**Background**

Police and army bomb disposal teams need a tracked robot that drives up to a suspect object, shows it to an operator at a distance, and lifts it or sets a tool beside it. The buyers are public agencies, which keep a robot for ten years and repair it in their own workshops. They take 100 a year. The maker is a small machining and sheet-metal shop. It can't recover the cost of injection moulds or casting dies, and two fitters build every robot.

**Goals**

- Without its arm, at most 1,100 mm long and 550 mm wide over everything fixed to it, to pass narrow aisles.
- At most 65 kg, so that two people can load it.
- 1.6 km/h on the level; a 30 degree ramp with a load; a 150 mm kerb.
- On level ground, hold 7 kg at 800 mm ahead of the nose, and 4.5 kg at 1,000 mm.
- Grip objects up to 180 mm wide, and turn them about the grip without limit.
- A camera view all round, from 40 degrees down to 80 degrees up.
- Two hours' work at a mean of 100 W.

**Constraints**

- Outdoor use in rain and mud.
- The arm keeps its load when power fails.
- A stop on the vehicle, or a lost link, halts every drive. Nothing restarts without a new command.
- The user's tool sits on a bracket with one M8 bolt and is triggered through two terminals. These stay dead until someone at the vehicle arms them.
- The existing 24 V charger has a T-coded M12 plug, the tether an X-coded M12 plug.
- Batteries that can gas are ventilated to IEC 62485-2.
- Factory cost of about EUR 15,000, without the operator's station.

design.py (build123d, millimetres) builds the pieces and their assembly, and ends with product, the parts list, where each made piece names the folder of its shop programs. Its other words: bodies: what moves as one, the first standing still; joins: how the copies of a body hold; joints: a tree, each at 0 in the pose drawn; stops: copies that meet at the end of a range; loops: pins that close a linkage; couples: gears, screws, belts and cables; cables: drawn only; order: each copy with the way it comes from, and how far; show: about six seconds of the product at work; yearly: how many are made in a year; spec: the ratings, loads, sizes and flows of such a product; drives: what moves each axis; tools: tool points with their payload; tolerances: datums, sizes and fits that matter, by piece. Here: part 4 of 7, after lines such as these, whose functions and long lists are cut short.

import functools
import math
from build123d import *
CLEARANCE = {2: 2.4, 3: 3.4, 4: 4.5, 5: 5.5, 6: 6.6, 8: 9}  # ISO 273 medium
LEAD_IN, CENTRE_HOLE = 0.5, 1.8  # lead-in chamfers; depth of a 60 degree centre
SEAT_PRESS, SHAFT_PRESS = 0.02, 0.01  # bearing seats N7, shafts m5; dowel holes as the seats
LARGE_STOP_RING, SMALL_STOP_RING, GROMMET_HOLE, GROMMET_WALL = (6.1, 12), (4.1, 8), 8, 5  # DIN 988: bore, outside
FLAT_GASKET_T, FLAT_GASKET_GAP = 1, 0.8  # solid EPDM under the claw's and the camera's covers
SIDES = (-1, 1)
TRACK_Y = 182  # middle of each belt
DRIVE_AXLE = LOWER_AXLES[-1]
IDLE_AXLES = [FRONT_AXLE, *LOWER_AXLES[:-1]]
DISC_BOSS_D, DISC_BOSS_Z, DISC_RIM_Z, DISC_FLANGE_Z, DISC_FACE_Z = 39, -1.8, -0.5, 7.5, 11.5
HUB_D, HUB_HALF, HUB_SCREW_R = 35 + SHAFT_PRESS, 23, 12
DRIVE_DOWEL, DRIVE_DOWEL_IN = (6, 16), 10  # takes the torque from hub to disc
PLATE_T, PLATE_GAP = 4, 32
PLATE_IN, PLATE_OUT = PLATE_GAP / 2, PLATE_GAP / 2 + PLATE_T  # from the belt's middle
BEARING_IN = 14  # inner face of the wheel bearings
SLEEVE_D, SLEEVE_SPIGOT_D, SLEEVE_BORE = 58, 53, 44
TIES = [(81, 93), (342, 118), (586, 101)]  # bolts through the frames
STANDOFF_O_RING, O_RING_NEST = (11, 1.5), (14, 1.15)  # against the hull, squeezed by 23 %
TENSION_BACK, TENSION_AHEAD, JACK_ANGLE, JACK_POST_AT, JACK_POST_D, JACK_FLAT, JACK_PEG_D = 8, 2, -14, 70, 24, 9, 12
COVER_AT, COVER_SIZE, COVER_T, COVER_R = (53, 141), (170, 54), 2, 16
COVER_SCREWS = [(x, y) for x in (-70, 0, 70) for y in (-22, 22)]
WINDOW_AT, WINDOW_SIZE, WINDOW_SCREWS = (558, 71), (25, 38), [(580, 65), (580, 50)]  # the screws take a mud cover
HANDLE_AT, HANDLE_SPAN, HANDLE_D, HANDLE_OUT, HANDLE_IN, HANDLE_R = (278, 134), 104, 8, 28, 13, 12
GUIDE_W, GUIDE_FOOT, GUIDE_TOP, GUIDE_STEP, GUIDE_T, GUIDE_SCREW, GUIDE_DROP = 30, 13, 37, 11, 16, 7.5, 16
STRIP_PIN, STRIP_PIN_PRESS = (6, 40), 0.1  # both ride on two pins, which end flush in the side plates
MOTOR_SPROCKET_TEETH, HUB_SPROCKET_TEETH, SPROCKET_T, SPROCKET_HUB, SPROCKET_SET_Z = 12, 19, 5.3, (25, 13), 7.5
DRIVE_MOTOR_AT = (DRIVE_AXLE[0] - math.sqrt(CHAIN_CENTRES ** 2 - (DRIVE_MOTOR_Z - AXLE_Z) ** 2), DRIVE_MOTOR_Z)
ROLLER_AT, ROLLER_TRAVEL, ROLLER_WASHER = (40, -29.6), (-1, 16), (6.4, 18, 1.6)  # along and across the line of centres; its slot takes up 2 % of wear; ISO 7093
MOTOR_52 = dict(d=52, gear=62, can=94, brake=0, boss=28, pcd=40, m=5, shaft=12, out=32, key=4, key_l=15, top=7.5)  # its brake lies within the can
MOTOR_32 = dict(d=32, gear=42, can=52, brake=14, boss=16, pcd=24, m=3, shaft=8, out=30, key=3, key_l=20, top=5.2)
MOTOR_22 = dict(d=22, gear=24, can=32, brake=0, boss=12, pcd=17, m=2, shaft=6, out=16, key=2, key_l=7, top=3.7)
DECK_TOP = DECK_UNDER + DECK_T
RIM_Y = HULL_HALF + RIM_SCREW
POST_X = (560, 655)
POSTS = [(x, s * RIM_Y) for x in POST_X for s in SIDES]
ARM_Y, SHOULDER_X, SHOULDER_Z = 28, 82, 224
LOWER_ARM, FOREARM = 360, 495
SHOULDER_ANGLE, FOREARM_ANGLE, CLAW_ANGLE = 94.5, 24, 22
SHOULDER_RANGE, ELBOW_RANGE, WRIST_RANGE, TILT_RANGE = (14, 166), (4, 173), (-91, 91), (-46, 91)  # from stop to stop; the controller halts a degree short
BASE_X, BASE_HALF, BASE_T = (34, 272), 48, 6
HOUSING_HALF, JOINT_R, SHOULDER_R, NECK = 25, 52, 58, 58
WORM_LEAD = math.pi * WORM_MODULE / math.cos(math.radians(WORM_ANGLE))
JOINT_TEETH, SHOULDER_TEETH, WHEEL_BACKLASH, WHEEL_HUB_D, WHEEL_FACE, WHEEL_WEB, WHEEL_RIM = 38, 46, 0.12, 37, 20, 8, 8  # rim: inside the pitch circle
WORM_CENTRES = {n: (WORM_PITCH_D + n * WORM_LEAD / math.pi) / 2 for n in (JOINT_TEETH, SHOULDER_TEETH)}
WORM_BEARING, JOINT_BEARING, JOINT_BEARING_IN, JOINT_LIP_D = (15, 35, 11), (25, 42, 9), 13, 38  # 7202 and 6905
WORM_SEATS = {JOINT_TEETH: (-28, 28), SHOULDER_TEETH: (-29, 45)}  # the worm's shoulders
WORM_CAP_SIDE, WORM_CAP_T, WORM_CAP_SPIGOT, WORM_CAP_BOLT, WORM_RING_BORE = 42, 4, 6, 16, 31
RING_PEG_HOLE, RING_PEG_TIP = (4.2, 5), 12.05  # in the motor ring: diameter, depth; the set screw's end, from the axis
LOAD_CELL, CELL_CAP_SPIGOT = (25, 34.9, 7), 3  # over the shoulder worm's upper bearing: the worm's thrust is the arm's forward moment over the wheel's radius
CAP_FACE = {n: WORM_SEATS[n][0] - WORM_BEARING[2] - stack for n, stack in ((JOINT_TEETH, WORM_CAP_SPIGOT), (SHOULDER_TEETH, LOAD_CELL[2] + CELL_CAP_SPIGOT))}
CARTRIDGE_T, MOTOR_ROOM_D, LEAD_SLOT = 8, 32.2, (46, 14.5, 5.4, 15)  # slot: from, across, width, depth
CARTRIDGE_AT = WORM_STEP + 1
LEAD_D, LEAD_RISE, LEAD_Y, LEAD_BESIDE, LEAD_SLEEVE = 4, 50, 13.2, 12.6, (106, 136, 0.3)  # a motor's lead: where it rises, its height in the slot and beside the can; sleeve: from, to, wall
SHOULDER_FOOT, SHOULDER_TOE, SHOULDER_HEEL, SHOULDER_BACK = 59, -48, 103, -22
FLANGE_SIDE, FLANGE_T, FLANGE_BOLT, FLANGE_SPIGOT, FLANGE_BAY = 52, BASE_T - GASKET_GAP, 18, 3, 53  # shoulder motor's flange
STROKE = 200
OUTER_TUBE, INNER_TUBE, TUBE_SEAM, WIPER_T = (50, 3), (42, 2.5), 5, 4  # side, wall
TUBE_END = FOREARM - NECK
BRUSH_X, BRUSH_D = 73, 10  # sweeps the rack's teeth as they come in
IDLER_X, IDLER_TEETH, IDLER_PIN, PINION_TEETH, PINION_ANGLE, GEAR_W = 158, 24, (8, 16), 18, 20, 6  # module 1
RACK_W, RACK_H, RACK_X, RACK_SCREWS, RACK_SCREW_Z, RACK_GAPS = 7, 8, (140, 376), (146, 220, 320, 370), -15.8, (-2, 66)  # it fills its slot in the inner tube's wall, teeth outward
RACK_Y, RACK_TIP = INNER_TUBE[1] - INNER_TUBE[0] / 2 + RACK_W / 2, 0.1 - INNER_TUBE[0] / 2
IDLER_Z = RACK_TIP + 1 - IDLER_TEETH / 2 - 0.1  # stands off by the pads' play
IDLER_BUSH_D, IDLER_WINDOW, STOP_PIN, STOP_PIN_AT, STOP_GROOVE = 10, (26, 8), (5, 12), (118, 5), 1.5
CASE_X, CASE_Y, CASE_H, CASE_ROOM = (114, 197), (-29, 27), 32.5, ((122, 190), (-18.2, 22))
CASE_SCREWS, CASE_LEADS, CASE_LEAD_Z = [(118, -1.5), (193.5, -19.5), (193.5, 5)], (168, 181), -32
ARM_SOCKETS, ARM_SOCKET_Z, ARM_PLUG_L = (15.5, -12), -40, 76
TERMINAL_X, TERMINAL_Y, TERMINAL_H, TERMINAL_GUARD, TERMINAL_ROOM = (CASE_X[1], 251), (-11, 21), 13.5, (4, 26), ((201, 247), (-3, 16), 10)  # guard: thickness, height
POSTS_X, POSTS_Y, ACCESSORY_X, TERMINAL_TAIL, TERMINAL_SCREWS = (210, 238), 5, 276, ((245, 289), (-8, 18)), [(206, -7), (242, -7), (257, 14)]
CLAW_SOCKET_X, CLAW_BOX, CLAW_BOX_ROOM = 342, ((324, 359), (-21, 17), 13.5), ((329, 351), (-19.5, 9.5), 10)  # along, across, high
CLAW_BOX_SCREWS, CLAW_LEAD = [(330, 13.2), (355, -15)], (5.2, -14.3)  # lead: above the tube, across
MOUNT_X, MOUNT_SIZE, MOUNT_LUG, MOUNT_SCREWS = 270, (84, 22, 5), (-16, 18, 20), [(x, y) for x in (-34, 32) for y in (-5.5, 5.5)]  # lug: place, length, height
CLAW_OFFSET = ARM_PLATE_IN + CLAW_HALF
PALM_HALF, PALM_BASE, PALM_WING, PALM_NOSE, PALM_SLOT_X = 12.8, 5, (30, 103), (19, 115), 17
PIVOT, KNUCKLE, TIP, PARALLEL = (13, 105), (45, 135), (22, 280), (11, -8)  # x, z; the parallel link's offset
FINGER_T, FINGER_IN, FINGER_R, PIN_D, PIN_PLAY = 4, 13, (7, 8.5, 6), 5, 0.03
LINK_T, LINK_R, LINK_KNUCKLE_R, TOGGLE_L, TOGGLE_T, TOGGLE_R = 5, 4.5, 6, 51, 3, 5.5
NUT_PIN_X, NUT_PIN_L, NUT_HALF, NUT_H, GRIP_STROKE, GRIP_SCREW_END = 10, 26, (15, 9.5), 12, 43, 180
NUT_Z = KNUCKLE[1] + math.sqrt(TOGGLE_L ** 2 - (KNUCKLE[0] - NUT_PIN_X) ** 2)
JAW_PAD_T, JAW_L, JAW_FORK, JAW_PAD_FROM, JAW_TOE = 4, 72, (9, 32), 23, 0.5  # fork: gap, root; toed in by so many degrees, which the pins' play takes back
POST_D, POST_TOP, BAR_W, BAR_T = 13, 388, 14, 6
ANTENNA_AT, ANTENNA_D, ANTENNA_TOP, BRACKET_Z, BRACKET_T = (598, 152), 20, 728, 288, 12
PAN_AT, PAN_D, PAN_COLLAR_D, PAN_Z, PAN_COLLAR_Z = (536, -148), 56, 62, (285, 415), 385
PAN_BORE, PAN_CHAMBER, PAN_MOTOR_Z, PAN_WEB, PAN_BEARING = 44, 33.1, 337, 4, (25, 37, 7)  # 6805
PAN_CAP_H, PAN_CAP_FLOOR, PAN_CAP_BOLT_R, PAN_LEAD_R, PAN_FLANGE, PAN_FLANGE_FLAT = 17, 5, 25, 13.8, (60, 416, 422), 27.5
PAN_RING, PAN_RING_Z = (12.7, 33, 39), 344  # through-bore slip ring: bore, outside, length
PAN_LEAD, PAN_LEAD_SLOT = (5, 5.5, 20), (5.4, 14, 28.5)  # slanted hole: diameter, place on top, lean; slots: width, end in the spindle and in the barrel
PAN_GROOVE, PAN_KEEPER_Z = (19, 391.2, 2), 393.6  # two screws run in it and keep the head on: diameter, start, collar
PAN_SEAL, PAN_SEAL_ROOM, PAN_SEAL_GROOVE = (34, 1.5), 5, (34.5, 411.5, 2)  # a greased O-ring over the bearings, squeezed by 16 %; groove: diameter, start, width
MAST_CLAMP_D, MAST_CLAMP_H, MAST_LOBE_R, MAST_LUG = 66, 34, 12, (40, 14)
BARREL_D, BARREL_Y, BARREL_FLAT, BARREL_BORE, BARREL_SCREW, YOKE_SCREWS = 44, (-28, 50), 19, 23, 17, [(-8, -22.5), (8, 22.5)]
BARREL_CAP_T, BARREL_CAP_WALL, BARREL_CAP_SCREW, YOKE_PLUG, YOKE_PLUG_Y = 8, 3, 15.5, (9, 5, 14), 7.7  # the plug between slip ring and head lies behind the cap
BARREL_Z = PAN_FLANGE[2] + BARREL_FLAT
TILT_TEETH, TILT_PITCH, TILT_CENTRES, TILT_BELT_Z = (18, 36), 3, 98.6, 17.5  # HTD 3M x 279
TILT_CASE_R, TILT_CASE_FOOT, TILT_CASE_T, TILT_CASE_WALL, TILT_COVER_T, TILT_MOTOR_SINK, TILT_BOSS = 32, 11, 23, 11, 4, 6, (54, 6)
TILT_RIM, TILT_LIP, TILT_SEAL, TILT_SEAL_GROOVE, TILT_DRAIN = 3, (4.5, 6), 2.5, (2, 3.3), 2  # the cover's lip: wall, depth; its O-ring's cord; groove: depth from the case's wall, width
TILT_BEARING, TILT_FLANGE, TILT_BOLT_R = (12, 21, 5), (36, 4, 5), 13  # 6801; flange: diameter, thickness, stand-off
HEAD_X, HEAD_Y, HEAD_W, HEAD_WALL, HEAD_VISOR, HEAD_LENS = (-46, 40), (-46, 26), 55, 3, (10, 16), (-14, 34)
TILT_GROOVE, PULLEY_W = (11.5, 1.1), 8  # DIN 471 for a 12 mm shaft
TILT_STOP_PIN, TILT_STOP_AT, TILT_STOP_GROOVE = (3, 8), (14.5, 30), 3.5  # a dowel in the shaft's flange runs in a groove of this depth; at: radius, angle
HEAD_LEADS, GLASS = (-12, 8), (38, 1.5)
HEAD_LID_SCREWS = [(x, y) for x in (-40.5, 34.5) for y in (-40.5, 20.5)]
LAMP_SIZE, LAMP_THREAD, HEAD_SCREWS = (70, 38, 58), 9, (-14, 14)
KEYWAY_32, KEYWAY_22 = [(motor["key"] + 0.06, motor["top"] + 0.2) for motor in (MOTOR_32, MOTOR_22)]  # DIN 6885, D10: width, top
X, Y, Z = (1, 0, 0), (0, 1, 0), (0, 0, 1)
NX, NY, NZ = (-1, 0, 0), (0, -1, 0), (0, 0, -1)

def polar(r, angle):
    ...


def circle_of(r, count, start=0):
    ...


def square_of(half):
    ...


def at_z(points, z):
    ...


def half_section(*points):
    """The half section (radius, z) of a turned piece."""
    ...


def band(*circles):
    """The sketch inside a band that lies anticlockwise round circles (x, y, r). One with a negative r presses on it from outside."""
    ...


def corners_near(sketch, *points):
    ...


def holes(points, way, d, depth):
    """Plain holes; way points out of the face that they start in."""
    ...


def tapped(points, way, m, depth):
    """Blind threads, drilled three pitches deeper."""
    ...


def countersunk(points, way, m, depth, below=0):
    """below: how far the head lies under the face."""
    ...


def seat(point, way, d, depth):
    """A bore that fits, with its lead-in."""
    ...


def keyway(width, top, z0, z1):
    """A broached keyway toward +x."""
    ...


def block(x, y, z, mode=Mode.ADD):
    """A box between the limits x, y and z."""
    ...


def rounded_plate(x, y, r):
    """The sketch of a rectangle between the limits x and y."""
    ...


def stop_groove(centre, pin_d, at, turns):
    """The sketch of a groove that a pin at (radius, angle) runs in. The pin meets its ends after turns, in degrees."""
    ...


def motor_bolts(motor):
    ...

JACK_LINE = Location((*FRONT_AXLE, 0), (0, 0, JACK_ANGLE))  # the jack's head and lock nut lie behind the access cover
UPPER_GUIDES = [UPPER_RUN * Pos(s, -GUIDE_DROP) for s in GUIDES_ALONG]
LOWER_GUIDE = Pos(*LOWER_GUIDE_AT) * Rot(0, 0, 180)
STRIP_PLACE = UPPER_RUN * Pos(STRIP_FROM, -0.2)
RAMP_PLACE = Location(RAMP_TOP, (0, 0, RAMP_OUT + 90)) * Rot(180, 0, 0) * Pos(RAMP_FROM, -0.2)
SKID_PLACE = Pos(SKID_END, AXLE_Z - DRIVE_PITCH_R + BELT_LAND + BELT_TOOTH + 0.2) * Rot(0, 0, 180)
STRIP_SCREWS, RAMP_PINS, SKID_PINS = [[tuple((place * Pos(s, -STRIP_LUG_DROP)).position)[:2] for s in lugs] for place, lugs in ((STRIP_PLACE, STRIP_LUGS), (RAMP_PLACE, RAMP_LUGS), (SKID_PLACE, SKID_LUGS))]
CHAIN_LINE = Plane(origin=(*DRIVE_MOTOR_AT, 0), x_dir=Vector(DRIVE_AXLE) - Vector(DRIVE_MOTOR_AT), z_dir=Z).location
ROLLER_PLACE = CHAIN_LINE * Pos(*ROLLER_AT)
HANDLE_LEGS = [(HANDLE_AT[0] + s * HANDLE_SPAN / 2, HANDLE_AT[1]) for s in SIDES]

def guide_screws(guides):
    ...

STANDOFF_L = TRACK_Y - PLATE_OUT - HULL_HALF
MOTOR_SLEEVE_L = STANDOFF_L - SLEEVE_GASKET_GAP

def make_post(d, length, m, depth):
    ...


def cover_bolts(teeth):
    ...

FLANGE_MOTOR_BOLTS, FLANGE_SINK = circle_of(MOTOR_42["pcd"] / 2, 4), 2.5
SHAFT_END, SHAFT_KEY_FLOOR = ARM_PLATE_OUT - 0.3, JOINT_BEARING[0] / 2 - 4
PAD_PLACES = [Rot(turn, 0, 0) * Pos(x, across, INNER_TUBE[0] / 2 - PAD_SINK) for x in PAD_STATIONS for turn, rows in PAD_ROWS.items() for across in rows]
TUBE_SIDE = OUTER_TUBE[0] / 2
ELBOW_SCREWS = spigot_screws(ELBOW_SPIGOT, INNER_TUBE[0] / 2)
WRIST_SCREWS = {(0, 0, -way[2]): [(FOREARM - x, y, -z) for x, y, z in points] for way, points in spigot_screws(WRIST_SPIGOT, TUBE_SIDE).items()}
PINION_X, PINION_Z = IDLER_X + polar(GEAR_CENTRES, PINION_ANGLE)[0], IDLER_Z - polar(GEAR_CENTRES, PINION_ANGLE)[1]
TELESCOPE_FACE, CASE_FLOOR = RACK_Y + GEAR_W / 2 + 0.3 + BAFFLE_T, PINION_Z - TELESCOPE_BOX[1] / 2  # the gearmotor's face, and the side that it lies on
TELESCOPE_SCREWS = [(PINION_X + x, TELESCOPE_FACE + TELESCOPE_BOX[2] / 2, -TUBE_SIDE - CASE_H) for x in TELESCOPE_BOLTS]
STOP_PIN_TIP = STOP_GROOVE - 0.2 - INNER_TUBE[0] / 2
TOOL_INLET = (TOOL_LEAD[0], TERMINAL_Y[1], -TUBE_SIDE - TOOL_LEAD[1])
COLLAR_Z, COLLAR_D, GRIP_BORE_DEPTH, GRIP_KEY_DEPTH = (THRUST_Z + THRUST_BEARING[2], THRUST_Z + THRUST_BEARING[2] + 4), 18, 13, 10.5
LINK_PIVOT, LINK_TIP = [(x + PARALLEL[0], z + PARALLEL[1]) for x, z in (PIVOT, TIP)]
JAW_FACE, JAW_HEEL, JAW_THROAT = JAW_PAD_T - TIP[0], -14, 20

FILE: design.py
def make_jaw():
    """About the finger's last pin: x outward, y along the claw."""
    with BuildPart() as jaw:
        with BuildSketch() as side:
            Polygon((-7, -6), (6, JAW_HEEL), (17, JAW_HEEL), (17, -2), (-7, 32), (JAW_FACE + 5, JAW_L), (JAW_FACE, JAW_L), (JAW_FACE + (JAW_L - JAW_THROAT) * math.tan(math.radians(JAW_TOE)), JAW_THROAT), (-7, 8), align=None)
            fillet(corners_near(side, (-7, 32), (-7, 8)), 8)
            fillet(corners_near(side, (-7, -6), (17, JAW_HEEL), (17, -2), (JAW_FACE + 5, JAW_L)), 3)
        extrude(amount=PALM_HALF, both=True)
        with BuildSketch(Plane.YZ):
            with Locations((JAW_L, 0)):
                SlotOverall(2 * (JAW_L - JAW_FORK[1]), JAW_FORK[0])
        extrude(amount=-JAW_FACE, both=True, mode=Mode.SUBTRACT)
        with BuildSketch(Plane.XZ.offset(3.2)):  # room for the parallel link
            with Locations((20, 0)):
                SlotOverall(37.6, LINK_T + 0.4)
        extrude(amount=-JAW_HEEL, mode=Mode.SUBTRACT)
        holes([(0, 0, PALM_HALF)], Z, PIN_D + PIN_PLAY, 2 * PALM_HALF)
        holes([(*PARALLEL, PALM_HALF)], Z, PIN_D - SEAT_PRESS, 2 * PALM_HALF)
    return jaw.part


def make_jaw_pad():
    with BuildPart() as pad:
        with BuildSketch():
            add(rounded_plate((JAW_PAD_FROM, JAW_L), (-PALM_HALF, PALM_HALF), 1))
            with Locations((JAW_L, 0)):
                SlotOverall(2 * (JAW_L - JAW_FORK[1]), JAW_FORK[0], mode=Mode.SUBTRACT)
        extrude(amount=JAW_PAD_T)
    return pad.part


# ---------------------------------------------------------------- rear frame and mast camera
MAST_POST = Vector(POSTS[0]) - Vector(PAN_AT)
MAST_TURN = math.degrees(math.atan2(MAST_POST.Y, MAST_POST.X))
MAST_SET_Z = (9, MAST_CLAMP_H - 9)


def make_frame_post():
    return make_post(POST_D, POST_TOP - DECK_TOP, 6, 18)


def make_bar(span):
    with BuildPart() as bar:
        with BuildSketch():
            SlotCenterToCenter(span, BAR_W)
        extrude(amount=BAR_T)
        holes([(s * span / 2, 0, BAR_T) for s in SIDES], Z, CLEARANCE[6], BAR_T)
    return bar.part


def make_side_bar():
    return make_bar(POST_X[1] - POST_X[0])


def make_cross_bar():
    return make_bar(2 * RIM_Y)


def make_antenna_bracket():
    with BuildPart() as bracket:
        with BuildSketch() as top:
            add(rounded_plate((POST_X[0] - 13, POST_X[1] + 13), (RIM_Y - 10, RIM_Y + 10), 5))
            add(rounded_plate((ANTENNA_AT[0] - 12, ANTENNA_AT[0] + 12), (RIM_Y, ANTENNA_AT[1] + 12), 10))
            fillet(corners_near(top, *[(ANTENNA_AT[0] + s * 12, RIM_Y + 10) for s in SIDES]), 8)
        extrude(amount=BRACKET_T)
        holes([(x, RIM_Y, BRACKET_T) for x in POST_X], Z, POST_D + 0.2, BRACKET_T)
        holes([(*ANTENNA_AT, BRACKET_T)], Z, 12, BRACKET_T)
        for s, x in zip(SIDES, POST_X):
            holes([(x + s * 13, RIM_Y, BRACKET_T / 2)], (s, 0, 0), 6, 13)
    return bracket.part


def make_mast_clamp():
    """About the pan axis; x points to the post."""
    post, (lug, lug_w) = MAST_POST.length, MAST_LUG
    with BuildPart() as clamp:
        with BuildSketch() as top:
            add(band((0, 0, MAST_CLAMP_D / 2), (post, 0, MAST_LOBE_R)))
            add(rounded_plate((-lug_w / 2, lug_w / 2), (0, lug), 2))
            fillet(corners_near(top, *[(s * lug_w / 2, MAST_CLAMP_D / 2 - 1) for s in SIDES]), 7.5)
        extrude(amount=MAST_CLAMP_H)
        seat((0, 0, MAST_CLAMP_H), Z, PAN_D + 0.1, MAST_CLAMP_H)
        holes([(post, 0, MAST_CLAMP_H)], Z, POST_D + 0.2, MAST_CLAMP_H)
        holes([(0, lug, z) for z in MAST_SET_Z], Y, 6, lug)
        holes([(0, lug, MAST_CLAMP_H / 2)], Y, 5, lug)
        holes([(post + MAST_LOBE_R, 0, z) for z in MAST_SET_Z], X, 6, MAST_LOBE_R)
    return clamp.part


PAN_SEAT_TOP = PAN_Z[1] - PAN_SEAL_ROOM
PAN_SEAT_Z = PAN_SEAT_TOP - 2 * PAN_BEARING[2]
RING_SCREW_WAY, RING_SCREW_Z = Vector(polar(1, MAST_TURN + 90)), PAN_COLLAR_Z - MAST_CLAMP_H / 2  # the slip ring's set screw is reached through the clamp's lug
PAN_CAP_BOLTS = circle_of(PAN_CAP_BOLT_R, 3)


def pan_housing_section():
    (low, top), r, collar, race, boss = PAN_Z, PAN_D / 2, PAN_COLLAR_D / 2, (PAN_BEARING[1] + 0.02) / 2, MOTOR_22["boss"] / 2 + 0.05  # H7: the bearings slide in
    return half_section((PAN_BORE / 2, low), (r - LEAD_IN, low), (r, low + LEAD_IN), (r, PAN_COLLAR_Z), (collar, PAN_COLLAR_Z), (collar, top - 2), (collar - 2, top), (race + LEAD_IN, top), (race, top - LEAD_IN), (race, PAN_SEAT_Z),
                        (PAN_CHAMBER / 2, PAN_SEAT_Z), (PAN_CHAMBER / 2, PAN_MOTOR_Z + PAN_WEB), (boss, PAN_MOTOR_Z + PAN_WEB), (boss, PAN_MOTOR_Z), (PAN_BORE / 2, PAN_MOTOR_Z))


def make_pan_housing():
    with BuildPart() as housing:
        revolve(pan_housing_section(), Axis.Z)
        holes(at_z(motor_bolts(MOTOR_22), PAN_MOTOR_Z + PAN_WEB), Z, CLEARANCE[2], PAN_WEB)
        holes([(PAN_LEAD_R, 0, PAN_MOTOR_Z + PAN_WEB)], Z, 5, PAN_WEB)
        tapped(at_z(PAN_CAP_BOLTS, PAN_Z[0]), NZ, 3, 9)
        holes([RING_SCREW_WAY * PAN_D / 2 + (0, 0, RING_SCREW_Z)], RING_SCREW_WAY, 4, PAN_D / 2)
        for s in SIDES:
            holes([(0, s * PAN_COLLAR_D / 2, PAN_KEEPER_Z)], (0, s, 0), 4, PAN_COLLAR_D / 2)
    return housing.part


def pan_cap_section(hole):
    r, floor = PAN_D / 2, PAN_CAP_FLOOR - PAN_CAP_H
    return half_section((hole / 2, -PAN_CAP_H), (r - LEAD_IN, -PAN_CAP_H), (r, LEAD_IN - PAN_CAP_H), (r, -LEAD_IN), (r - LEAD_IN, 0), (PAN_BORE / 2, 0), (PAN_BORE / 2, floor), (hole / 2, floor))


def make_pan_cap():
    with BuildPart() as cap:
        revolve(pan_cap_section(16), Axis.Z)  # M16 x 1
        holes(at_z(PAN_CAP_BOLTS, 0), Z, CLEARANCE[3], PAN_CAP_H)
    return cap.part


PAN_NECK_D, PAN_NECK_FROM, PAN_KEY_LEAD = PAN_RING[0] - 0.06, PAN_MOTOR_Z + PAN_WEB + 2.5, 1  # the lead-in is wider than the motor's key


def pan_spindle_section():
    (flange_d, under, top), r, neck, bore, start = PAN_FLANGE, (PAN_BEARING[0] + SHAFT_PRESS) / 2, PAN_NECK_D / 2, MOTOR_22["shaft"] / 2, PAN_NECK_FROM
    (groove_d, groove, collar), (seal_d, seal, seal_w), land = PAN_GROOVE, PAN_SEAL_GROOVE, PAN_BEARING[1] / 2 - 0.15
    return half_section((bore + PAN_KEY_LEAD, start), (neck - LEAD_IN, start), (neck, start + LEAD_IN), (neck, groove - collar), (r - LEAD_IN, groove - collar), (r - LEAD_IN, groove), (groove_d / 2, groove),
                        (groove_d / 2, PAN_SEAT_Z), (r - LEAD_IN, PAN_SEAT_Z), (r, PAN_SEAT_Z + LEAD_IN), (r, PAN_SEAT_TOP), (r + 1.8, PAN_SEAT_TOP), (r + 1.8, PAN_SEAT_TOP + 0.5),
                        (land, PAN_SEAT_TOP + 0.5), (land, seal), (seal_d / 2, seal), (seal_d / 2, seal + seal_w), (land, seal + seal_w), (land, under),
                        (flange_d / 2, under), (flange_d / 2, top), (0, top), (0, start + GRIP_BORE_DEPTH), (bore, start + GRIP_BORE_DEPTH), (bore, start + PAN_KEY_LEAD))


PAN_LEAD_WAY, PAN_LEAD_DEEP = (0, *polar(1, 90 - PAN_LEAD[2])), 51  # the slanted hole, outward


def make_pan_spindle():
    (flange_d, under, top), (lead_d, lead_y, _), (wide, end, _) = PAN_FLANGE, PAN_LEAD, PAN_LEAD_SLOT
    with BuildPart() as spindle:
        revolve(pan_spindle_section(), Axis.Z)
        keyway(*KEYWAY_22, PAN_NECK_FROM, PAN_NECK_FROM + GRIP_KEY_DEPTH)
        block((-flange_d, flange_d), (-flange_d, -PAN_FLANGE_FLAT), (under, top), Mode.SUBTRACT)  # beside the tilt case
        holes([Vector(0, lead_y, top) + Vector(PAN_LEAD_WAY) * lead_d], PAN_LEAD_WAY, lead_d, PAN_LEAD_DEEP + lead_d)  # the slip ring's leads
        extrude(Plane.XY.offset(top) * rounded_plate((-wide / 2, wide / 2), (0, end), wide / 2 - 0.1), -4, mode=Mode.SUBTRACT)
        countersunk(at_z(YOKE_SCREWS, under), NZ, 4, top - under)
    return spindle.part


BARREL_L = BARREL_Y[1] - BARREL_Y[0] - BARREL_CAP_T
BARREL_CAP_SCREWS = [(s * BARREL_CAP_SCREW, 0) for s in SIDES]


def barrel_section():
    return half_section((BARREL_BORE / 2, 0), (BARREL_BORE / 2, -BARREL_L), (BARREL_D / 2, -BARREL_L), (BARREL_D / 2, 0))


def barrel_cap_section():
    r, hole, room = BARREL_D / 2, GROMMET_HOLE / 2, (BARREL_BORE / 2, BARREL_CAP_T - BARREL_CAP_WALL)
    with BuildSketch(Plane.XZ) as section:
        Polygon((room[0], 0), (r, 0), (r, BARREL_CAP_T), (hole, BARREL_CAP_T), (hole, room[1]), room, align=None)
        fillet(corners_near(section, (r, BARREL_CAP_T)), 3)
    return section.sketch


def make_barrel_cap():
    """On the barrel's free end, bedded in sealant, as the barrel is on spindle and case."""
    with BuildPart() as cap:
        revolve(barrel_cap_section(), Axis.Z)
        countersunk(at_z(BARREL_CAP_SCREWS, BARREL_CAP_T), Z, 3, BARREL_CAP_T)
    return cap.part


def make_yoke_barrel():
    """In the tilt case's frame: y up, z to the left, the tilt motor on its axis."""
    with BuildPart() as barrel:
        revolve(barrel_section(), Axis.Z)
        block((-BARREL_D, BARREL_D), (-BARREL_D, -BARREL_FLAT), (-BARREL_L, 0), Mode.SUBTRACT)
        tapped([(s * BARREL_SCREW, 0, 0) for s in SIDES], Z, 4, 11)
        tapped([(x, -BARREL_FLAT, BARREL_Y[0] - y) for x, y in YOKE_SCREWS], NY, 4, 7.2)
        wide, _, end = PAN_LEAD_SLOT  # the slip ring's leads come in from the flange
        extrude(Plane.XZ.offset(BARREL_FLAT) * rounded_plate((-wide / 2, wide / 2), (BARREL_Y[0] - end, BARREL_Y[0]), wide / 2 - 0.1), -BARREL_FLAT, mode=Mode.SUBTRACT)
        tapped(at_z(BARREL_CAP_SCREWS, -BARREL_L), NZ, 3, 9)
    return barrel.part


TILT_COVER_SCREWS = [(s * TILT_BOSS[1], TILT_BOSS[0]) for s in SIDES]
TILT_DRAIN_AT, TILT_SEAL_Z = (0, TILT_CASE_FOOT - TILT_CASE_R, TILT_CASE_WALL + TILT_DRAIN), 0.2 - TILT_LIP[1] / 2


def tilt_outline(less=0):
    return band((0, TILT_CASE_FOOT, TILT_CASE_R - less), (0, TILT_CENTRES, TILT_CASE_R - less))


def make_tilt_case():
    with BuildPart() as case:
        extrude(tilt_outline(), TILT_CASE_T)
        with BuildSketch(Plane.XY.offset(TILT_CASE_WALL)):
            add(tilt_outline(TILT_RIM))
            with Locations((0, TILT_BOSS[0])):
                SlotCenterToCenter(2 * TILT_BOSS[1], 8, mode=Mode.SUBTRACT)
        extrude(amount=TILT_CASE_T, mode=Mode.SUBTRACT)
        holes([(0, 0, 0)], NZ, MOTOR_22["d"] + 0.4, TILT_MOTOR_SINK)
        holes([(0, 0, 0)], NZ, MOTOR_22["boss"] + 0.1, TILT_CASE_WALL)
        holes(at_z(motor_bolts(MOTOR_22), TILT_CASE_WALL), Z, CLEARANCE[2], TILT_CASE_WALL)
        countersunk([(s * BARREL_SCREW, 0, TILT_CASE_WALL) for s in SIDES], Z, 4, TILT_CASE_WALL)
        seat((0, TILT_CENTRES, 0), NZ, TILT_BEARING[1] - SEAT_PRESS, 2 * TILT_BEARING[2])
        holes([(0, TILT_CENTRES, 0)], NZ, 18.8, TILT_CASE_WALL)
        extrude(stop_groove((0, TILT_CENTRES), TILT_STOP_PIN[0], TILT_STOP_AT, [-tilt for tilt in TILT_RANGE]), TILT_STOP_GROOVE, dir=Z, mode=Mode.SUBTRACT)
        tapped(at_z(TILT_COVER_SCREWS, TILT_CASE_T), Z, 3, 8)
        holes([TILT_DRAIN_AT], NY, TILT_DRAIN, TILT_RIM + 1)
    return case.part


def make_tilt_cover():
    """Its lip carries an O-ring against the case's wall all round, so that the two screws have nothing to squeeze."""
    (wall, deep), (groove, wide) = TILT_LIP, TILT_SEAL_GROOVE
    with BuildPart() as cover:
        extrude(tilt_outline(), TILT_COVER_T)
        fillet(cover.edges().group_by(Axis.Z)[-1], 3)
        extrude(tilt_outline(TILT_RIM + 0.25) - tilt_outline(TILT_RIM + wall), deep, dir=NZ)
        extrude(Plane.XY.offset(TILT_SEAL_Z) * (tilt_outline() - tilt_outline(TILT_RIM + groove)), wide / 2, both=True, mode=Mode.SUBTRACT)
        holes(at_z(TILT_COVER_SCREWS, TILT_COVER_T), Z, CLEARANCE[3] + 0.2, TILT_COVER_T)
        holes([(0, TILT_CENTRES, 0)], NZ, 15, 1.8)  # room for the shaft's end
    return cover.part


def make_tilt_seal():
    """An O-ring as it lies in the cover's oval groove."""
    less = TILT_RIM + TILT_SEAL_GROOVE[0] / 2
    with BuildPart() as seal:
        with BuildSketch(Plane.XZ.offset(-TILT_CASE_FOOT)):
            with Locations((TILT_CASE_R - less, 0)):
                Circle(TILT_SEAL / 2)
        sweep(path=tilt_outline(less).face().outer_wire())
    return seal.part


TILT_BOLTS, TILT_CLIP_Z = circle_of(TILT_BOLT_R, 3, 90), TILT_BELT_Z + PULLEY_W / 2
TILT_SHAFT_END = TILT_CLIP_Z + TILT_GROOVE[1] + 1.4


def tilt_shaft_section():
    (flange_d, thick, off), r, end, floor = TILT_FLANGE, (TILT_BEARING[0] + SHAFT_PRESS) / 2, TILT_BEARING[0] / 2 - 0.02, TILT_GROOVE[0] / 2
    return half_section((0, -off), (flange_d / 2, -off), (flange_d / 2, thick - off), (r + 1.3, thick - off), (r + 1.3, 0), (r, 0), (r, TILT_CASE_WALL), (end, TILT_CASE_WALL + 1), (end, TILT_CLIP_Z),
                        (floor, TILT_CLIP_Z), (floor, TILT_CLIP_Z + TILT_GROOVE[1]), (end, TILT_CLIP_Z + TILT_GROOVE[1]), (end, TILT_SHAFT_END - LEAD_IN), (end - LEAD_IN, TILT_SHAFT_END), (0, TILT_SHAFT_END))


def make_tilt_shaft():
    with BuildPart() as shaft:
        revolve(tilt_shaft_section(), Axis.Z)
        block((TILT_BEARING[0] / 2 - 1, TILT_BEARING[0]), (-TILT_BEARING[0], TILT_BEARING[0]), (TILT_CLIP_Z - PULLEY_W, TILT_SHAFT_END), Mode.SUBTRACT)
        holes(at_z(TILT_BOLTS, -TILT_FLANGE[2]), NZ, 3, TILT_FLANGE[1])
        holes([(*polar(*TILT_STOP_AT), -TILT_FLANGE[2])], NZ, TILT_STOP_PIN[0] - SEAT_PRESS, TILT_FLANGE[1])
    return shaft.part


HEAD_MID = -(HEAD_W + HEAD_WALL) / 2


def head_outline():
    (front, back), (low, top), (peak, drop) = HEAD_X, HEAD_Y, HEAD_VISOR
    with BuildSketch() as outline:
        Polygon((front, low), (back, low), (back, top), (front - peak, top), (front - peak, top - drop / 2), (front, top - drop), align=None)
        fillet(corners_near(outline, (front, low), (back, low), (back, top), (front - peak, top)), 4)
    return outline.sketch


def head_room():
    (front, back), (low, top), wall = HEAD_X, HEAD_Y, HEAD_WALL
    with BuildSketch() as room:
        add(rounded_plate((front + wall, back - wall), (low + wall, top - wall), 2))
        with Locations(*HEAD_LID_SCREWS):
            Circle(4, mode=Mode.SUBTRACT)
    return room.sketch


def make_camera_gasket():
    with BuildPart() as gasket:
        extrude(head_outline() - head_room(), FLAT_GASKET_T)
        holes(at_z(HEAD_LID_SCREWS, FLAT_GASKET_T), Z, 3, FLAT_GASKET_T)
    return gasket.part


def make_camera_housing():
    """About the tilt axis: its left wall lies on z = 0, and it looks toward -x."""
    (front, back), (low, top), wall = HEAD_X, HEAD_Y, HEAD_WALL
    with BuildPart() as housing:
        extrude(head_outline(), -HEAD_W)
        extrude(Plane.XY.offset(-wall) * head_room(), -HEAD_W, mode=Mode.SUBTRACT)
        holes(at_z(HEAD_LID_SCREWS, -HEAD_W), NZ, 2.3, 10)
        holes(at_z(TILT_BOLTS, 0), Z, CLEARANCE[3] + 0.2, wall)
        holes([(front, HEAD_LENS[0], HEAD_MID)], NX, GLASS[0] + 0.4, GLASS[1])
        holes([(front, HEAD_LENS[0], HEAD_MID)], NX, HEAD_LENS[1], wall)
        holes([(x, low, HEAD_MID) for x in HEAD_SCREWS], NY, CLEARANCE[3] + 0.2, wall)
        holes([(x, top, HEAD_MID) for x in HEAD_SCREWS], Y, CLEARANCE[4] + 0.2, wall)
        holes([(back, y, HEAD_MID) for y in HEAD_LEADS], X, GROMMET_HOLE, wall)  # leads
    return housing.part


def make_camera_lid():
    with BuildPart() as lid:
        extrude(head_outline(), -HEAD_WALL)
        holes(at_z(HEAD_LID_SCREWS, 0), Z, CLEARANCE[3], HEAD_WALL)
    return lid.part


# ---------------------------------------------------------------- assembly
PLACES, BODIES, JOINS, JOINTS, COUPLES, LOOPS, STOPS, DRIVES = {}, {"hull": []}, [], [], [], [], [], []
HERE, FLIP = Location(), Rot(0, 180, 0)


def facing(point, way, x_dir=None):
    """A place whose z points along way."""
    return Plane(origin=point, z_dir=way, x_dir=x_dir).location


def back(way):
    return tuple(-Vector(way))


class Bench:
    """A group that is built up in its own frame. It keeps the places of its copies and the order of its steps."""

    def __init__(self, name, body, frame=HERE):
        self.name, self.body, self.frame, self.steps = name, body, frame, []

    def point(self, *xyz):
        return [round(c, 4) for c in (self.frame * Pos(*xyz)).position]

    def way(self, way):
        return [round(c, 6) for c in (self.frame * Pos(*way)).position - self.frame.position]

    def copy(self, piece, place, body=None):
        PLACES.setdefault(piece, []).append(self.frame * place)
        name = f"{piece}-{len(PLACES[piece])}"
        BODIES.setdefault(body or self.body, []).append(name)
        return name

    def step(self, names, way=Z, travel=60, path=None, **more):
        if path:
            more["path"] = [self.way(move) for move in path]
        elif self.steps and "in_place" not in more:
            more.update({"from": self.way(way), "travel": travel})
        self.steps.append({"put": names, **more})

    def put(self, piece, *places, body=None, join=None, **how):
        """join: the copy that it is joined to, and by what."""
        names = [self.copy(piece, place, body) for place in places or [HERE]]
        self.step(names, **how)
        JOINS.extend([name, *join] for name in names if join)
        return names[0] if len(names) == 1 else names

    def screws(self, piece, points, way, travel=None, **how):
        return self.put(piece, *[facing(p, way) for p in points], way=way, travel=travel or float(piece.rpartition("x")[2]) + 5, **how)

    def unit(self, piece, moving, place, body, turn=0, **how):
        """A bought unit and its moving part, which is turned about z."""
        names = [self.copy(piece, place), self.copy(moving, place * Rot(0, 0, turn), body)]
        self.step(names, **how)
        return names

    def bearing(self, piece, place, body, housing=None, shaft=None, **how):
        outer, inner = self.unit(piece, piece + " inner ring", place, body, **how)
        JOINS.extend([ring, mate, "press"] for ring, mate in ((outer, housing), (inner, shaft)) if mate)
        return outer, inner

    def aside(self, name, body=None, place=HERE):
        return Bench(f"{self.name} {name}", body or self.body, self.frame * place)

    def within(self, name, body, frame):
        """Goes on with the same steps in another frame."""
        bench = Bench(name, body, frame)
        bench.steps = self.steps
        return bench

    def take(self, group, **how):
        self.steps.append({"group": group.name, "steps": group.steps})
        self.step(["@" + group.name], **how)

    def hinge(self, name, on, moves, at=(0, 0, 0), axis=Z, **more):
        JOINTS.append({"name": name, "type": "hinge", "on": on, "moves": moves, "at": self.point(*at), "axis": self.way(axis), **more})

    def slide(self, name, on, moves, at, axis, travel):
        JOINTS.append({"name": name, "type": "slide", "on": on, "moves": moves, "at": self.point(*at), "axis": self.way(axis), "range": travel})


def pressed(shaft, *others):
    JOINS.extend([shaft, other, "press"] for other in others)


def drive(joint, motor, rated, peak, speed, brake=False):
    DRIVES.append({"joint": joint, "by": motor, "rated": rated, "peak": peak, "speed": speed, "brake": brake})

def build_track(side, name):
    """z runs across the track; out is the way from the hull."""
    unit, out = Bench(f"{name} track", "hull", Pos(0, side * TRACK_Y, 0) * Rot(90, 0, 0)), -side
    outward, inward = (0, 0, out), (0, 0, -out)
    turned = {1: HERE, -1: FLIP}
    plate = lambda k: Pos(0, 0, k * (PLATE_IN + PLATE_T / 2) - PLATE_T / 2)
    race = lambda axle, k: Pos(*axle, 0) * turned[k] * Pos(0, 0, BEARING_IN)
    wheels = [f"{name} {wheel}" for wheel in ("front wheel", "road wheel 1", "road wheel 2", "road wheel 3", "track")]
    pinion = f"{name} motor"

    inner = unit.put("Inner plate", plate(-out))
    motor = unit.unit("Track motor", "Track motor shaft", Pos(*DRIVE_MOTOR_AT, -out * PLATE_OUT) * turned[out], pinion, way=inward)
    unit.screws("Thread locked cap screw M5x12", [(DRIVE_MOTOR_AT[0] + x, DRIVE_MOTOR_AT[1] + y, -out * PLATE_IN) for x, y in motor_bolts(MOTOR_52)], outward)
    small = unit.put("Motor sprocket", Pos(*DRIVE_MOTOR_AT, 0) * turned[out], body=pinion, way=outward)
    unit.screws("Thread locked set screw M5x6", [(DRIVE_MOTOR_AT[0], DRIVE_MOTOR_AT[1] + MOTOR_52["shaft"] / 2 + 6 - 0.01, out * SPROCKET_SET_Z)], Y, body=pinion)
    for axle, wheel in zip(IDLE_AXLES, wheels):
        hub = unit.aside(wheel.partition(" ")[2] + " hub")
        sleeve = hub.put("Axle sleeve", Pos(*axle, 0))
        rings = [hub.bearing("Wheel bearing", race(axle, k), wheel, sleeve, way=(0, 0, k))[1] for k in SIDES]
        pressed(hub.put("Wheel hub", Pos(*axle, 0), body=wheel), *rings)
        unit.take(hub, way=outward)
    hub = unit.aside("drive hub")
    large = hub.put("Drive hub", Pos(*DRIVE_AXLE, 0), body=wheels[-1])
    for k in SIDES:
        ring = hub.bearing("Wheel bearing", race(DRIVE_AXLE, k), wheels[-1], shaft=large, way=(0, 0, k))[0]
        hub.put("Drive cup", Pos(*DRIVE_AXLE, 0) * turned[k], way=(0, 0, k), join=(ring, "press"))
        hub.put("Drive dowel", Pos(*DRIVE_AXLE, 0) * turned[k] * Pos(0, HUB_SCREW_R, HUB_HALF - DRIVE_DOWEL_IN), body=wheels[-1], way=(0, 0, k), travel=15, join=(large, "press"))
    unit.take(hub, way=outward)
    for piece, place, pins in (("Ramp strip", RAMP_PLACE, RAMP_PINS), ("Tail skid", SKID_PLACE, SKID_PINS)):
        slide = unit.aside(piece.lower())
        strip = slide.put(piece, place)
        slide.put("Strip pin", *[Pos(*at, -STRIP_PIN[1] / 2) for at in pins], join=(strip, "press"))
        unit.take(slide, way=outward)
    chain = unit.put("Chain", CHAIN_LINE, in_place="opened")
    tensioner = unit.aside("tensioner", place=ROLLER_PLACE * Pos(0, 0, -out * PLATE_IN) * turned[out])
    tensioner.put("Roller post")
    tensioner.put("Chain roller", way=NZ, travel=30)
    unit.take(tensioner, way=outward)
    behind = unit.within("tensioner", "hull", tensioner.frame)  # a spanner reaches the bolt between track and hull
    behind.screws("Roller washer", [(0, 0, -PLATE_T)], NZ, travel=10)
    behind.screws("Thread locked hexagon bolt M6x20", [(0, 0, -PLATE_T - ROLLER_WASHER[2])], NZ)
    jack = unit.aside("jack", place=JACK_LINE)
    jack.screws("Hexagon bolt M8x100", [(SLEEVE_D / 2 + 100, 0, 0)], X)
    jack.put("Nut M8", facing((JACK_POST_AT + JACK_FLAT + PLATE_GAP, 0, 0), X), way=NX, travel=100)
    jack.put("Frame spacer", facing((JACK_POST_AT + JACK_FLAT + PLATE_IN, 0, 0), X), way=NX, travel=100)
    jack.put("Jack post", Pos(JACK_POST_AT, 0, 0), way=NX)
    unit.take(jack, way=outward)
    unit.put("Slide strip", STRIP_PLACE, way=outward)
    unit.screws("Button screw M5x16", at_z(STRIP_SCREWS, -out * PLATE_OUT), inward)
    unit.put("Frame spacer", *[Pos(*tie, 0) for tie in TIES], way=outward)

    outer = unit.aside("outer plate")
    outer.put("Handle", Pos(*HANDLE_AT, out * PLATE_OUT) * turned[out])
    outer.put("Nut M8", *[facing((*leg, out * PLATE_OUT), outward) for leg in HANDLE_LEGS], way=inward, travel=25)
    outer.put("Outer plate", plate(out), way=inward)
    outer.put("Nut M8", *[facing((*leg, out * PLATE_IN), inward) for leg in HANDLE_LEGS], way=inward)
    unit.take(outer, way=outward)
    unit.screws("Button screw M5x16", at_z(STRIP_SCREWS, out * PLATE_OUT), outward)
    unit.screws("Thread locked button screw M8x55", at_z(TIES, out * PLATE_OUT), outward)
    unit.put("Standoff", *[facing((*tie, -out * PLATE_OUT), inward) for tie in TIES], way=inward)
    unit.put("Standoff O ring", *[Pos(*tie, -out * (PLATE_OUT + STANDOFF_L - O_RING_NEST[1] / 2)) for tie in TIES], way=inward, travel=10)

    def discs(k):
        names = []
        for axle, wheel, piece in zip([*IDLE_AXLES, DRIVE_AXLE], wheels, ("Front disc", *3 * ["Road disc"], "Drive disc")):
            place = Pos(*axle, 0) * turned[k] * Pos(0, 0, HUB_HALF)
            names.append(unit.put(piece, place, body=wheel, way=(0, 0, k)))
            unit.screws("Thread locked wheel screw M6x25", [(place * Pos(s * HUB_SCREW_R, 0, DISC_FACE_Z)).position for s in SIDES], (0, 0, k), body=wheel)
        return names

    def guides(places, k):
        unit.put("Belt guide", *[place * turned[k] * Pos(0, 0, PLATE_OUT) for place in places], way=(0, 0, k))
        unit.screws("Cap screw M4x16", at_z(guide_screws(places), k * (PLATE_OUT + GUIDE_T - 4)), (0, 0, k))

    inner_rims = discs(-out)
    guides(UPPER_GUIDES, -out)
    belt = unit.put("Track belt", way=outward, travel=100)
    rims = discs(out)
    guides([*UPPER_GUIDES, LOWER_GUIDE], out)
    for k in SIDES:
        unit.put("Access cover", Pos(*COVER_AT, k * PLATE_OUT) * turned[k], way=(0, 0, k))
        unit.screws("Button screw M3x6", [(COVER_AT[0] + x, COVER_AT[1] + y, k * (PLATE_OUT + COVER_T)) for x, y in COVER_SCREWS], (0, 0, k))
    unit.screws("Thread locked button screw M5x8", at_z(WINDOW_SCREWS, out * PLATE_OUT), outward)
    unit.put("Motor sleeve", facing((*DRIVE_MOTOR_AT, -out * PLATE_OUT), inward), way=inward, travel=170, join=(inner, "glue"))  # bedded in sealant
    unit.put("Sleeve gasket", facing((*DRIVE_MOTOR_AT, -out * (PLATE_OUT + MOTOR_SLEEVE_L)), inward), way=inward, travel=110)

    for axle, wheel in zip([*IDLE_AXLES, DRIVE_AXLE, DRIVE_MOTOR_AT], [*wheels, pinion]):
        unit.hinge(wheel, "hull", wheel, (*axle, 0))
    COUPLES.append({"follows": pinion, "drive": wheels[-1], "between": [small, large], "belt": chain})
    for k, row in enumerate((inner_rims, rims, inner_rims, rims)):
        COUPLES.append({"follows": wheels[k], "drive": wheels[-1], "between": [row[k], row[-1]], "belt": belt})
    drive(wheels[-1], motor, 13, 20, 660, brake=True)
    return unit


def build_worm_joint(bench, joint, housing, size, link, angle, motor, shaft_piece="Joint shaft"):
    """Fills a housing whose wheel belongs to link and stands at angle; motor: a function that fits the worm's drive."""
    teeth, spinner = {"Joint": JOINT_TEETH, "Shoulder": SHOULDER_TEETH}[size], f"{joint} worm"
    axis, (first, last), turn, wheel_place = WORM_CENTRES[teeth], WORM_SEATS[teeth], teeth * (angle - 90) % 360, Rot(0, 0, angle)
    along_worm = facing((0, axis, 0), X, NY)

    near = bench.bearing("Joint bearing", Pos(0, 0, JOINT_BEARING_IN), link, housing, way=NZ)[1]
    deep = bench.bearing("Worm bearing", along_worm * Pos(0, 0, last), spinner, way=NX, travel=120)
    wheel = bench.put(f"{size} wheel", wheel_place, body=link, way=NZ)
    side = bench.aside("cover")
    cover = side.put(f"{size} cover")
    far = side.bearing("Joint bearing", FLIP * Pos(0, 0, JOINT_BEARING_IN), link, cover)[1]
    shaft = side.put(shaft_piece, wheel_place, body=link, way=NZ, travel=70)
    for half_turn in (0, 180):
        side.put("Joint key", Rot(0, 0, angle + half_turn) * Pos(SHAFT_KEY_FLOOR, 0, 0), body=link, way=(*polar(1, angle + half_turn), 0), travel=20)
    pressed(shaft, near, far)
    bench.take(side, way=NZ, travel=80)
    bench.screws("Button screw M4x10", at_z(cover_bolts(teeth), -HOUSING_HALF), NZ)
    # The worm is screwed in along the wheel's throat, and the housing is packed with synthetic worm gear grease
    worm = bench.put(f"{size} worm", along_worm * Rot(0, 0, turn), body=spinner, way=NX, travel=110, lead=WORM_LEAD, at=bench.point(0, axis, 0), join=(deep[1], "press"))
    capped = bench.bearing("Worm bearing", along_worm * Pos(0, 0, first - WORM_BEARING[2]), spinner, shaft=worm, way=NX, travel=30)
    weighs, over_bearing = size == "Shoulder", facing((first - WORM_BEARING[2], axis, 0), NX)
    # The outer rings lie in retaining compound, which sets once the cap has taken up their play; the one under the load cell is greased, and free to slide
    JOINS.extend([rings[0], housing, "glue"] for rings in ([deep] if weighs else [deep, capped]))
    if weighs:
        bench.put("Load cell", over_bearing, way=NX, travel=20)
    bench.put("Worm shim", over_bearing * Pos(0, 0, LOAD_CELL[2] if weighs else 0), way=NX, travel=20)
    bench.put("Cell cap" if weighs else "Worm cap", facing((CAP_FACE[teeth], axis, 0), NX, Y), way=NX)
    bench.screws("Button screw M4x10", [(CAP_FACE[teeth] - WORM_CAP_T, axis + y, z) for y, z in square_of(WORM_CAP_BOLT)], NX)
    gearmotor = motor(along_worm, spinner, turn)
    for way, place in ((Z, HERE), (NZ, FLIP))[:2 if shaft_piece == "Joint shaft" else 1]:
        bench.put("Joint ring", place, body=link, way=way)
    bench.hinge(spinner, bench.body, spinner, (0, axis, 0), X)
    COUPLES.append({"follows": spinner, "drive": joint, "ratio": teeth, "between": [worm, wheel]})
    return gearmotor


def cartridge(bench, piece, housing):
    """Gearmotor and ring go into the housing's spigot; the motor's lead is laid into its slot and sealed."""
    def fit(along_worm, spinner, turn):
        axis = WORM_CENTRES[JOINT_TEETH]
        unit = bench.aside("motor", place=along_worm * Pos(0, 0, CARTRIDGE_AT + CARTRIDGE_T) * Rot(180, 0, 0))
        motor = unit.unit(piece, piece + " shaft", HERE, spinner, -turn)
        unit.put("Motor ring")
        unit.screws("Countersunk screw M3x12", at_z(motor_bolts(MOTOR_32), CARTRIDGE_T), Z)
        bench.take(unit, way=X, travel=90)
        bench.screws("Thread locked set screw M4x10", [(CARTRIDGE_AT + CARTRIDGE_T / 2, axis + RING_PEG_TIP + 10, 0)], Y)
        bench.put("Lead sleeve", facing((LEAD_SLEEVE[0], axis, 0), X, (0, 1, 1)), way=X, travel=70, join=(motor[0], "glue"))
        bench.put("Lead seal", Pos(0, axis, 0), in_place="poured", join=(housing, "glue"))
        return motor
    return fit


def stops(joint, ends, drawn, *between):
    """For a joint that is drawn at an angle, and meets a stop at both ends of its range."""
    STOPS.extend({"joint": joint, "at": end - drawn, "between": list(between)} for end in ends)


def heading(angle):
    """In the arm's plane, from the rear deck up and over to the front."""
    x, z = polar(1, angle)
    return Vector(x, 0, z)


SHOULDER = Vector(SHOULDER_X, ARM_Y, SHOULDER_Z)
ELBOW = SHOULDER + heading(SHOULDER_ANGLE) * LOWER_ARM
WRIST = ELBOW + heading(180 - FOREARM_ANGLE) * FOREARM
ELBOW_BEND, WRIST_DROP = 180 - FOREARM_ANGLE - SHOULDER_ANGLE, FOREARM_ANGLE - CLAW_ANGLE
LOWER_ARM_FRAME = facing(SHOULDER, NY, heading(SHOULDER_ANGLE))
ELBOW_FRAME = facing(ELBOW, Y, heading(180 - FOREARM_ANGLE))
TUBE_FRAME = ELBOW_FRAME * Pos(0, WORM_CENTRES[JOINT_TEETH], 0)
WRIST_FRAME = ELBOW_FRAME * Pos(FOREARM, 0, 0) * FLIP
CLAW_FRAME = facing(WRIST - (0, CLAW_OFFSET, 0), heading(180 - CLAW_ANGLE), NY)
BOX_FRAME = Pos(0, ARM_Y, DECK_TOP + BASE_T)
CLAMP_FRAME = Pos(*PAN_AT, PAN_COLLAR_Z - MAST_CLAMP_H) * Rot(0, 0, MAST_TURN)
TILT_FRAME = facing((PAN_AT[0], PAN_AT[1] + BARREL_Y[0], BARREL_Z), NY, X)
HEAD_FRAME = TILT_FRAME * Pos(0, TILT_CENTRES, -TILT_FLANGE[2])


def build_shoulder():
    unit = Bench("shoulder", "hull", facing(SHOULDER, NY, NZ))
    housing = unit.put("Shoulder housing")

    def motor(along_worm, spinner, turn):
        flange = unit.aside("motor", place=along_worm * Pos(0, 0, SHOULDER_FOOT + FLANGE_T) * Rot(180, 0, 0))
        gearmotor = flange.unit("Shoulder motor", "Shoulder motor shaft", Rot(0, 0, 45), spinner, -turn - 45)
        flange.put("Shoulder flange")
        flange.screws("Button screw M4x10", at_z(FLANGE_MOTOR_BOLTS, FLANGE_T - FLANGE_SINK), Z)
        unit.take(flange, way=X)
        unit.screws("Countersunk screw M4x12", [(SHOULDER_FOOT + FLANGE_T, WORM_CENTRES[SHOULDER_TEETH] + y, z) for y, z in square_of(FLANGE_BOLT)], X)
        return gearmotor

    drive("shoulder", build_worm_joint(unit, "shoulder", housing, "Shoulder", "lower arm", SHOULDER_ANGLE + 90, motor), 225, 290, 5.7, brake=True)
    unit.hinge("shoulder", "hull", "lower arm", range=[limit - SHOULDER_ANGLE for limit in SHOULDER_RANGE])
    return unit


def build_telescope_case(boom):
    """The gearmotor's pinion drives the rack through an idler that dips into the outer tube's window."""
    case, mesh = boom.aside("case"), 90 + PINION_ANGLE
    turn = 90 - (mesh + 180 + mesh * IDLER_TEETH / PINION_TEETH + 180 / PINION_TEETH)
    shell = case.put("Telescope case")
    motor = case.aside("motor", place=facing((PINION_X, TELESCOPE_FACE, PINION_Z), NY, X))
    gearmotor = motor.unit("Telescope motor", "Telescope motor shaft", HERE, "telescope pinion", turn)
    motor.put("Case baffle", travel=15, join=(gearmotor[0], "glue"))
    pinion = motor.put("Telescope pinion", Pos(0, 0, TELESCOPE_FACE - RACK_Y) * Rot(0, 0, turn), body="telescope pinion", join=(gearmotor[1], "glue"))  # keyed, in retaining compound
    case.take(motor)
    case.screws("Countersunk screw M3x8", TELESCOPE_SCREWS, NZ)
    wheel = case.aside("idler", "telescope idler", facing((IDLER_X, RACK_Y, IDLER_Z), Y, Z))
    idler = wheel.put("Telescope idler")
    wheel.put("Idler bush", Pos(0, 0, -GEAR_W / 2), travel=10, join=(idler, "press"))
    case.take(wheel, path=[heading(180 - PINION_ANGLE) * 3, (0, 0, 30)])
    case.put("Idler pin", facing((IDLER_X, RACK_Y + GEAR_W / 2, IDLER_Z), NY), way=NY, travel=25, join=(shell, "press"))
    stop = case.put("Stop pin", Pos(*STOP_PIN_AT, STOP_PIN_TIP - STOP_PIN[1]), travel=20, join=(shell, "press"))
    for piece, x in zip(("Lead grommet", "Grommet"), CASE_LEADS):
        case.screws(piece, [(x, CASE_Y[1], CASE_LEAD_Z)], Y, travel=15)
    for piece in ("Arm socket", "Arm plug"):
        case.screws(piece, [(CASE_X[0], y, ARM_SOCKET_Z) for y in ARM_SOCKETS], NX, travel=25)
    boom.take(case, way=NZ)
    boom.screws("Cap screw M3x35", at_z(CASE_SCREWS, -TUBE_SIDE - CASE_H), NZ)
    boom.hinge("telescope idler", "telescope", "telescope idler", (IDLER_X, RACK_Y, IDLER_Z), Y)
    boom.hinge("telescope pinion", "telescope", "telescope pinion", (PINION_X, RACK_Y, PINION_Z), Y)
    COUPLES.append({"follows": "telescope pinion", "drive": "telescope idler", "ratio": -IDLER_TEETH / PINION_TEETH, "between": [pinion, idler]})
    drive("telescope", gearmotor, 400, 600, 16)  # after a tenth lost in the gears; 7 kg at full stroke asks 260 N at a friction of 0.15, and 390 N at 0.25
    return idler, stop


def build_outlets(boom):
    """Each is wired on the bench, and then screwed onto the outer tube."""
    outlet, top = boom.aside("tool outlet"), -TUBE_SIDE - TERMINAL_H
    outlet.put("Terminal block")
    outlet.screws("Lead grommet", [TOOL_INLET], Y, travel=15)
    outlet.screws("Binding post", [(x, POSTS_Y, top) for x in POSTS_X], NZ, travel=25)
    outlet.screws("Thin nut M4", [(x, POSTS_Y, -TUBE_SIDE - TERMINAL_ROOM[2]) for x in POSTS_X], Z, travel=20)
    outlet.screws("Accessory socket", [(ACCESSORY_X, POSTS_Y, top)], NZ, travel=20)
    boom.take(outlet, way=NZ)
    boom.screws("Cap screw M3x16", at_z(TERMINAL_SCREWS, top), NZ)
    boom.put("Tool mount", facing((MOUNT_X, TUBE_SIDE, 0), Y, X), way=Y)
    boom.screws("Cap screw M3x8", [(MOUNT_X + x, TUBE_SIDE + MOUNT_SIZE[2], z) for x, z in MOUNT_SCREWS], Y)
    box, socket = boom.aside("socket box", place=facing((0, TUBE_SIDE, 0), Y, X)), (CLAW_SOCKET_X, 0, CLAW_BOX[2])
    box.put("Socket box")
    box.screws("Grommet", [(CLAW_BOX[0][0], -CLAW_LEAD[1], CLAW_LEAD[0])], NX, travel=15)
    box.put("Short socket", Pos(socket), travel=20)
    boom.take(box, way=Y)
    boom.screws("Cap screw M3x16", [(x, TUBE_SIDE + CLAW_BOX[2], z) for x, z in CLAW_BOX_SCREWS], Y)
    boom.put("Claw plug", facing((CLAW_SOCKET_X, TUBE_SIDE + CLAW_BOX[2], 0), Y, X), way=Y)


def build_forearm():
    elbow, wrist = Bench("elbow", "forearm", ELBOW_FRAME), Bench("wrist", "telescope", WRIST_FRAME)
    inner, outer = elbow.within("forearm", "forearm", TUBE_FRAME), wrist.within("boom", "telescope", TUBE_FRAME)

    housing = elbow.put("Elbow housing")
    drive("elbow", build_worm_joint(elbow, "elbow", housing, "Joint", "lower arm", ELBOW_BEND, cartridge(elbow, "Elbow motor", housing)), 135, 200, 5.6, brake=True)
    elbow.hinge("elbow", "lower arm", "forearm", axis=NZ, range=[limit - ELBOW_BEND for limit in ELBOW_RANGE])
    slider = inner.aside("inner tube")
    tube = slider.put("Inner tube")
    rack = slider.put("Rack", Pos(0, RACK_Y, RACK_TIP), way=NZ, travel=15, join=(tube, "glue"))  # the adhesive seals its slot
    slider.screws("Countersunk screw M3x8", [(x, -INNER_TUBE[0] / 2, RACK_SCREW_Z) for x in RACK_SCREWS], NY)
    for way in (Y, NY, Z, NZ):
        slider.put("Slide pad", *[p for p in PAD_PLACES if (Plane(p).z_dir - way).length < 0.01], way=way, travel=10, join=(tube, "press"))
    inner.take(slider, way=X, travel=110)
    for way, points in ELBOW_SCREWS.items():
        inner.screws("Thread locked countersunk screw M4x8", points, way)

    housing = wrist.put("Wrist housing")
    drive("wrist", build_worm_joint(wrist, "wrist", housing, "Joint", "claw", 180 + WRIST_DROP, cartridge(wrist, "Wrist motor", housing), "Wrist shaft"), 65, 95, 11.5, brake=True)
    wrist.hinge("wrist", "telescope", "claw", range=[limit - WRIST_DROP for limit in WRIST_RANGE])
    sleeve = outer.put("Outer tube", way=NX, travel=110)
    for way, points in WRIST_SCREWS.items():
        outer.screws("Thread locked countersunk screw M4x10", points, way)
    outer.put("Tube wiper", facing((NECK + TUBE_SEAM, 0, 0), NX, Y), way=NX, travel=10, join=(sleeve, "glue"))
    outer.put("Rack brush", Pos(BRUSH_X, RACK_Y, -TUBE_SIDE), way=NZ, travel=10, join=(sleeve, "glue"))
    inner.take(wrist, way=X, travel=FOREARM)

    boom = inner.within("boom", "telescope", TUBE_FRAME)
    boom.slide("telescope", "forearm", "telescope", (TUBE_END, 0, 0), X, [0, STROKE])
    idler, stop = build_telescope_case(boom)
    build_outlets(boom)
    COUPLES.append({"follows": "telescope idler", "drive": "telescope", "ratio": -360 / (math.pi * IDLER_TEETH), "between": [idler, rack]})
    STOPS.extend([{"joint": "telescope", "at": 0, "between": [housing, tube]}, {"joint": "telescope", "at": STROKE, "between": [stop, tube]}])
    return elbow


def build_finger(hand, name, turn, palm):
    """In the fingers' plane: x outward, y along the claw."""
    bench = hand.within(name, "palm", hand.frame * Rot(0, 0, turn) * Rot(90, 0, 0))
    finger, link, jaw, toggle = [f"{name} {part}" for part in ("finger", "link", "jaw", "toggle")]
    pin = lambda at, length: Pos(*at, -length / 2)
    nut_pin = (NUT_PIN_X, NUT_Z)
    toggle_place = lambda k: facing((*nut_pin, k * (NUT_HALF[1] + 0.2 + TOGGLE_T / 2)), Z, Vector(KNUCKLE) - Vector(nut_pin))

    bench.put("Parallel link", Pos(*PARALLEL, -LINK_T / 2), body=link, way=X)
    bench.put("Link pin", pin(LINK_PIVOT, 24), join=(palm, "press"))
    tip = bench.aside("jaw", jaw, Pos(*TIP, 0))
    claw = tip.put("Jaw")
    pad = tip.put("Jaw pad", Location((JAW_FACE, JAW_L, 0), (0, 0, JAW_TOE)) * facing((0, -JAW_L, 0), NX, Y), way=NX, join=(claw, "glue"))
    bench.take(tip, way=Y, travel=120)
    bench.put("Link pin", pin(LINK_TIP, 24), body=jaw, join=(claw, "press"))
    axle = bench.put("Nut pin", pin(nut_pin, NUT_PIN_L), body=toggle)
    for k in SIDES:
        bench.put("Toggle link", toggle_place(k), body=toggle, way=(0, 0, k), join=(axle, "press"))
    pins = bench.put("Finger pin", *[pin(at, 35) for at in (PIVOT, KNUCKLE, TIP)], body=finger)
    for k in SIDES:
        pressed(bench.put("Finger plate", Pos(0, 0, k * (FINGER_IN + FINGER_T / 2) - FINGER_T / 2), body=finger, way=(0, 0, k)), *pins)

    for body, on, at in ((finger, "palm", PIVOT), (link, "palm", LINK_PIVOT), (jaw, finger, TIP), (toggle, "grip nut", nut_pin)):
        bench.hinge(body, on, body, (*at, 0))
    LOOPS.extend({"between": pair, "at": bench.point(*at, 0), "axis": bench.way(Z)} for pair, at in (([toggle, finger], KNUCKLE), ([link, jaw], LINK_TIP)))
    return pad
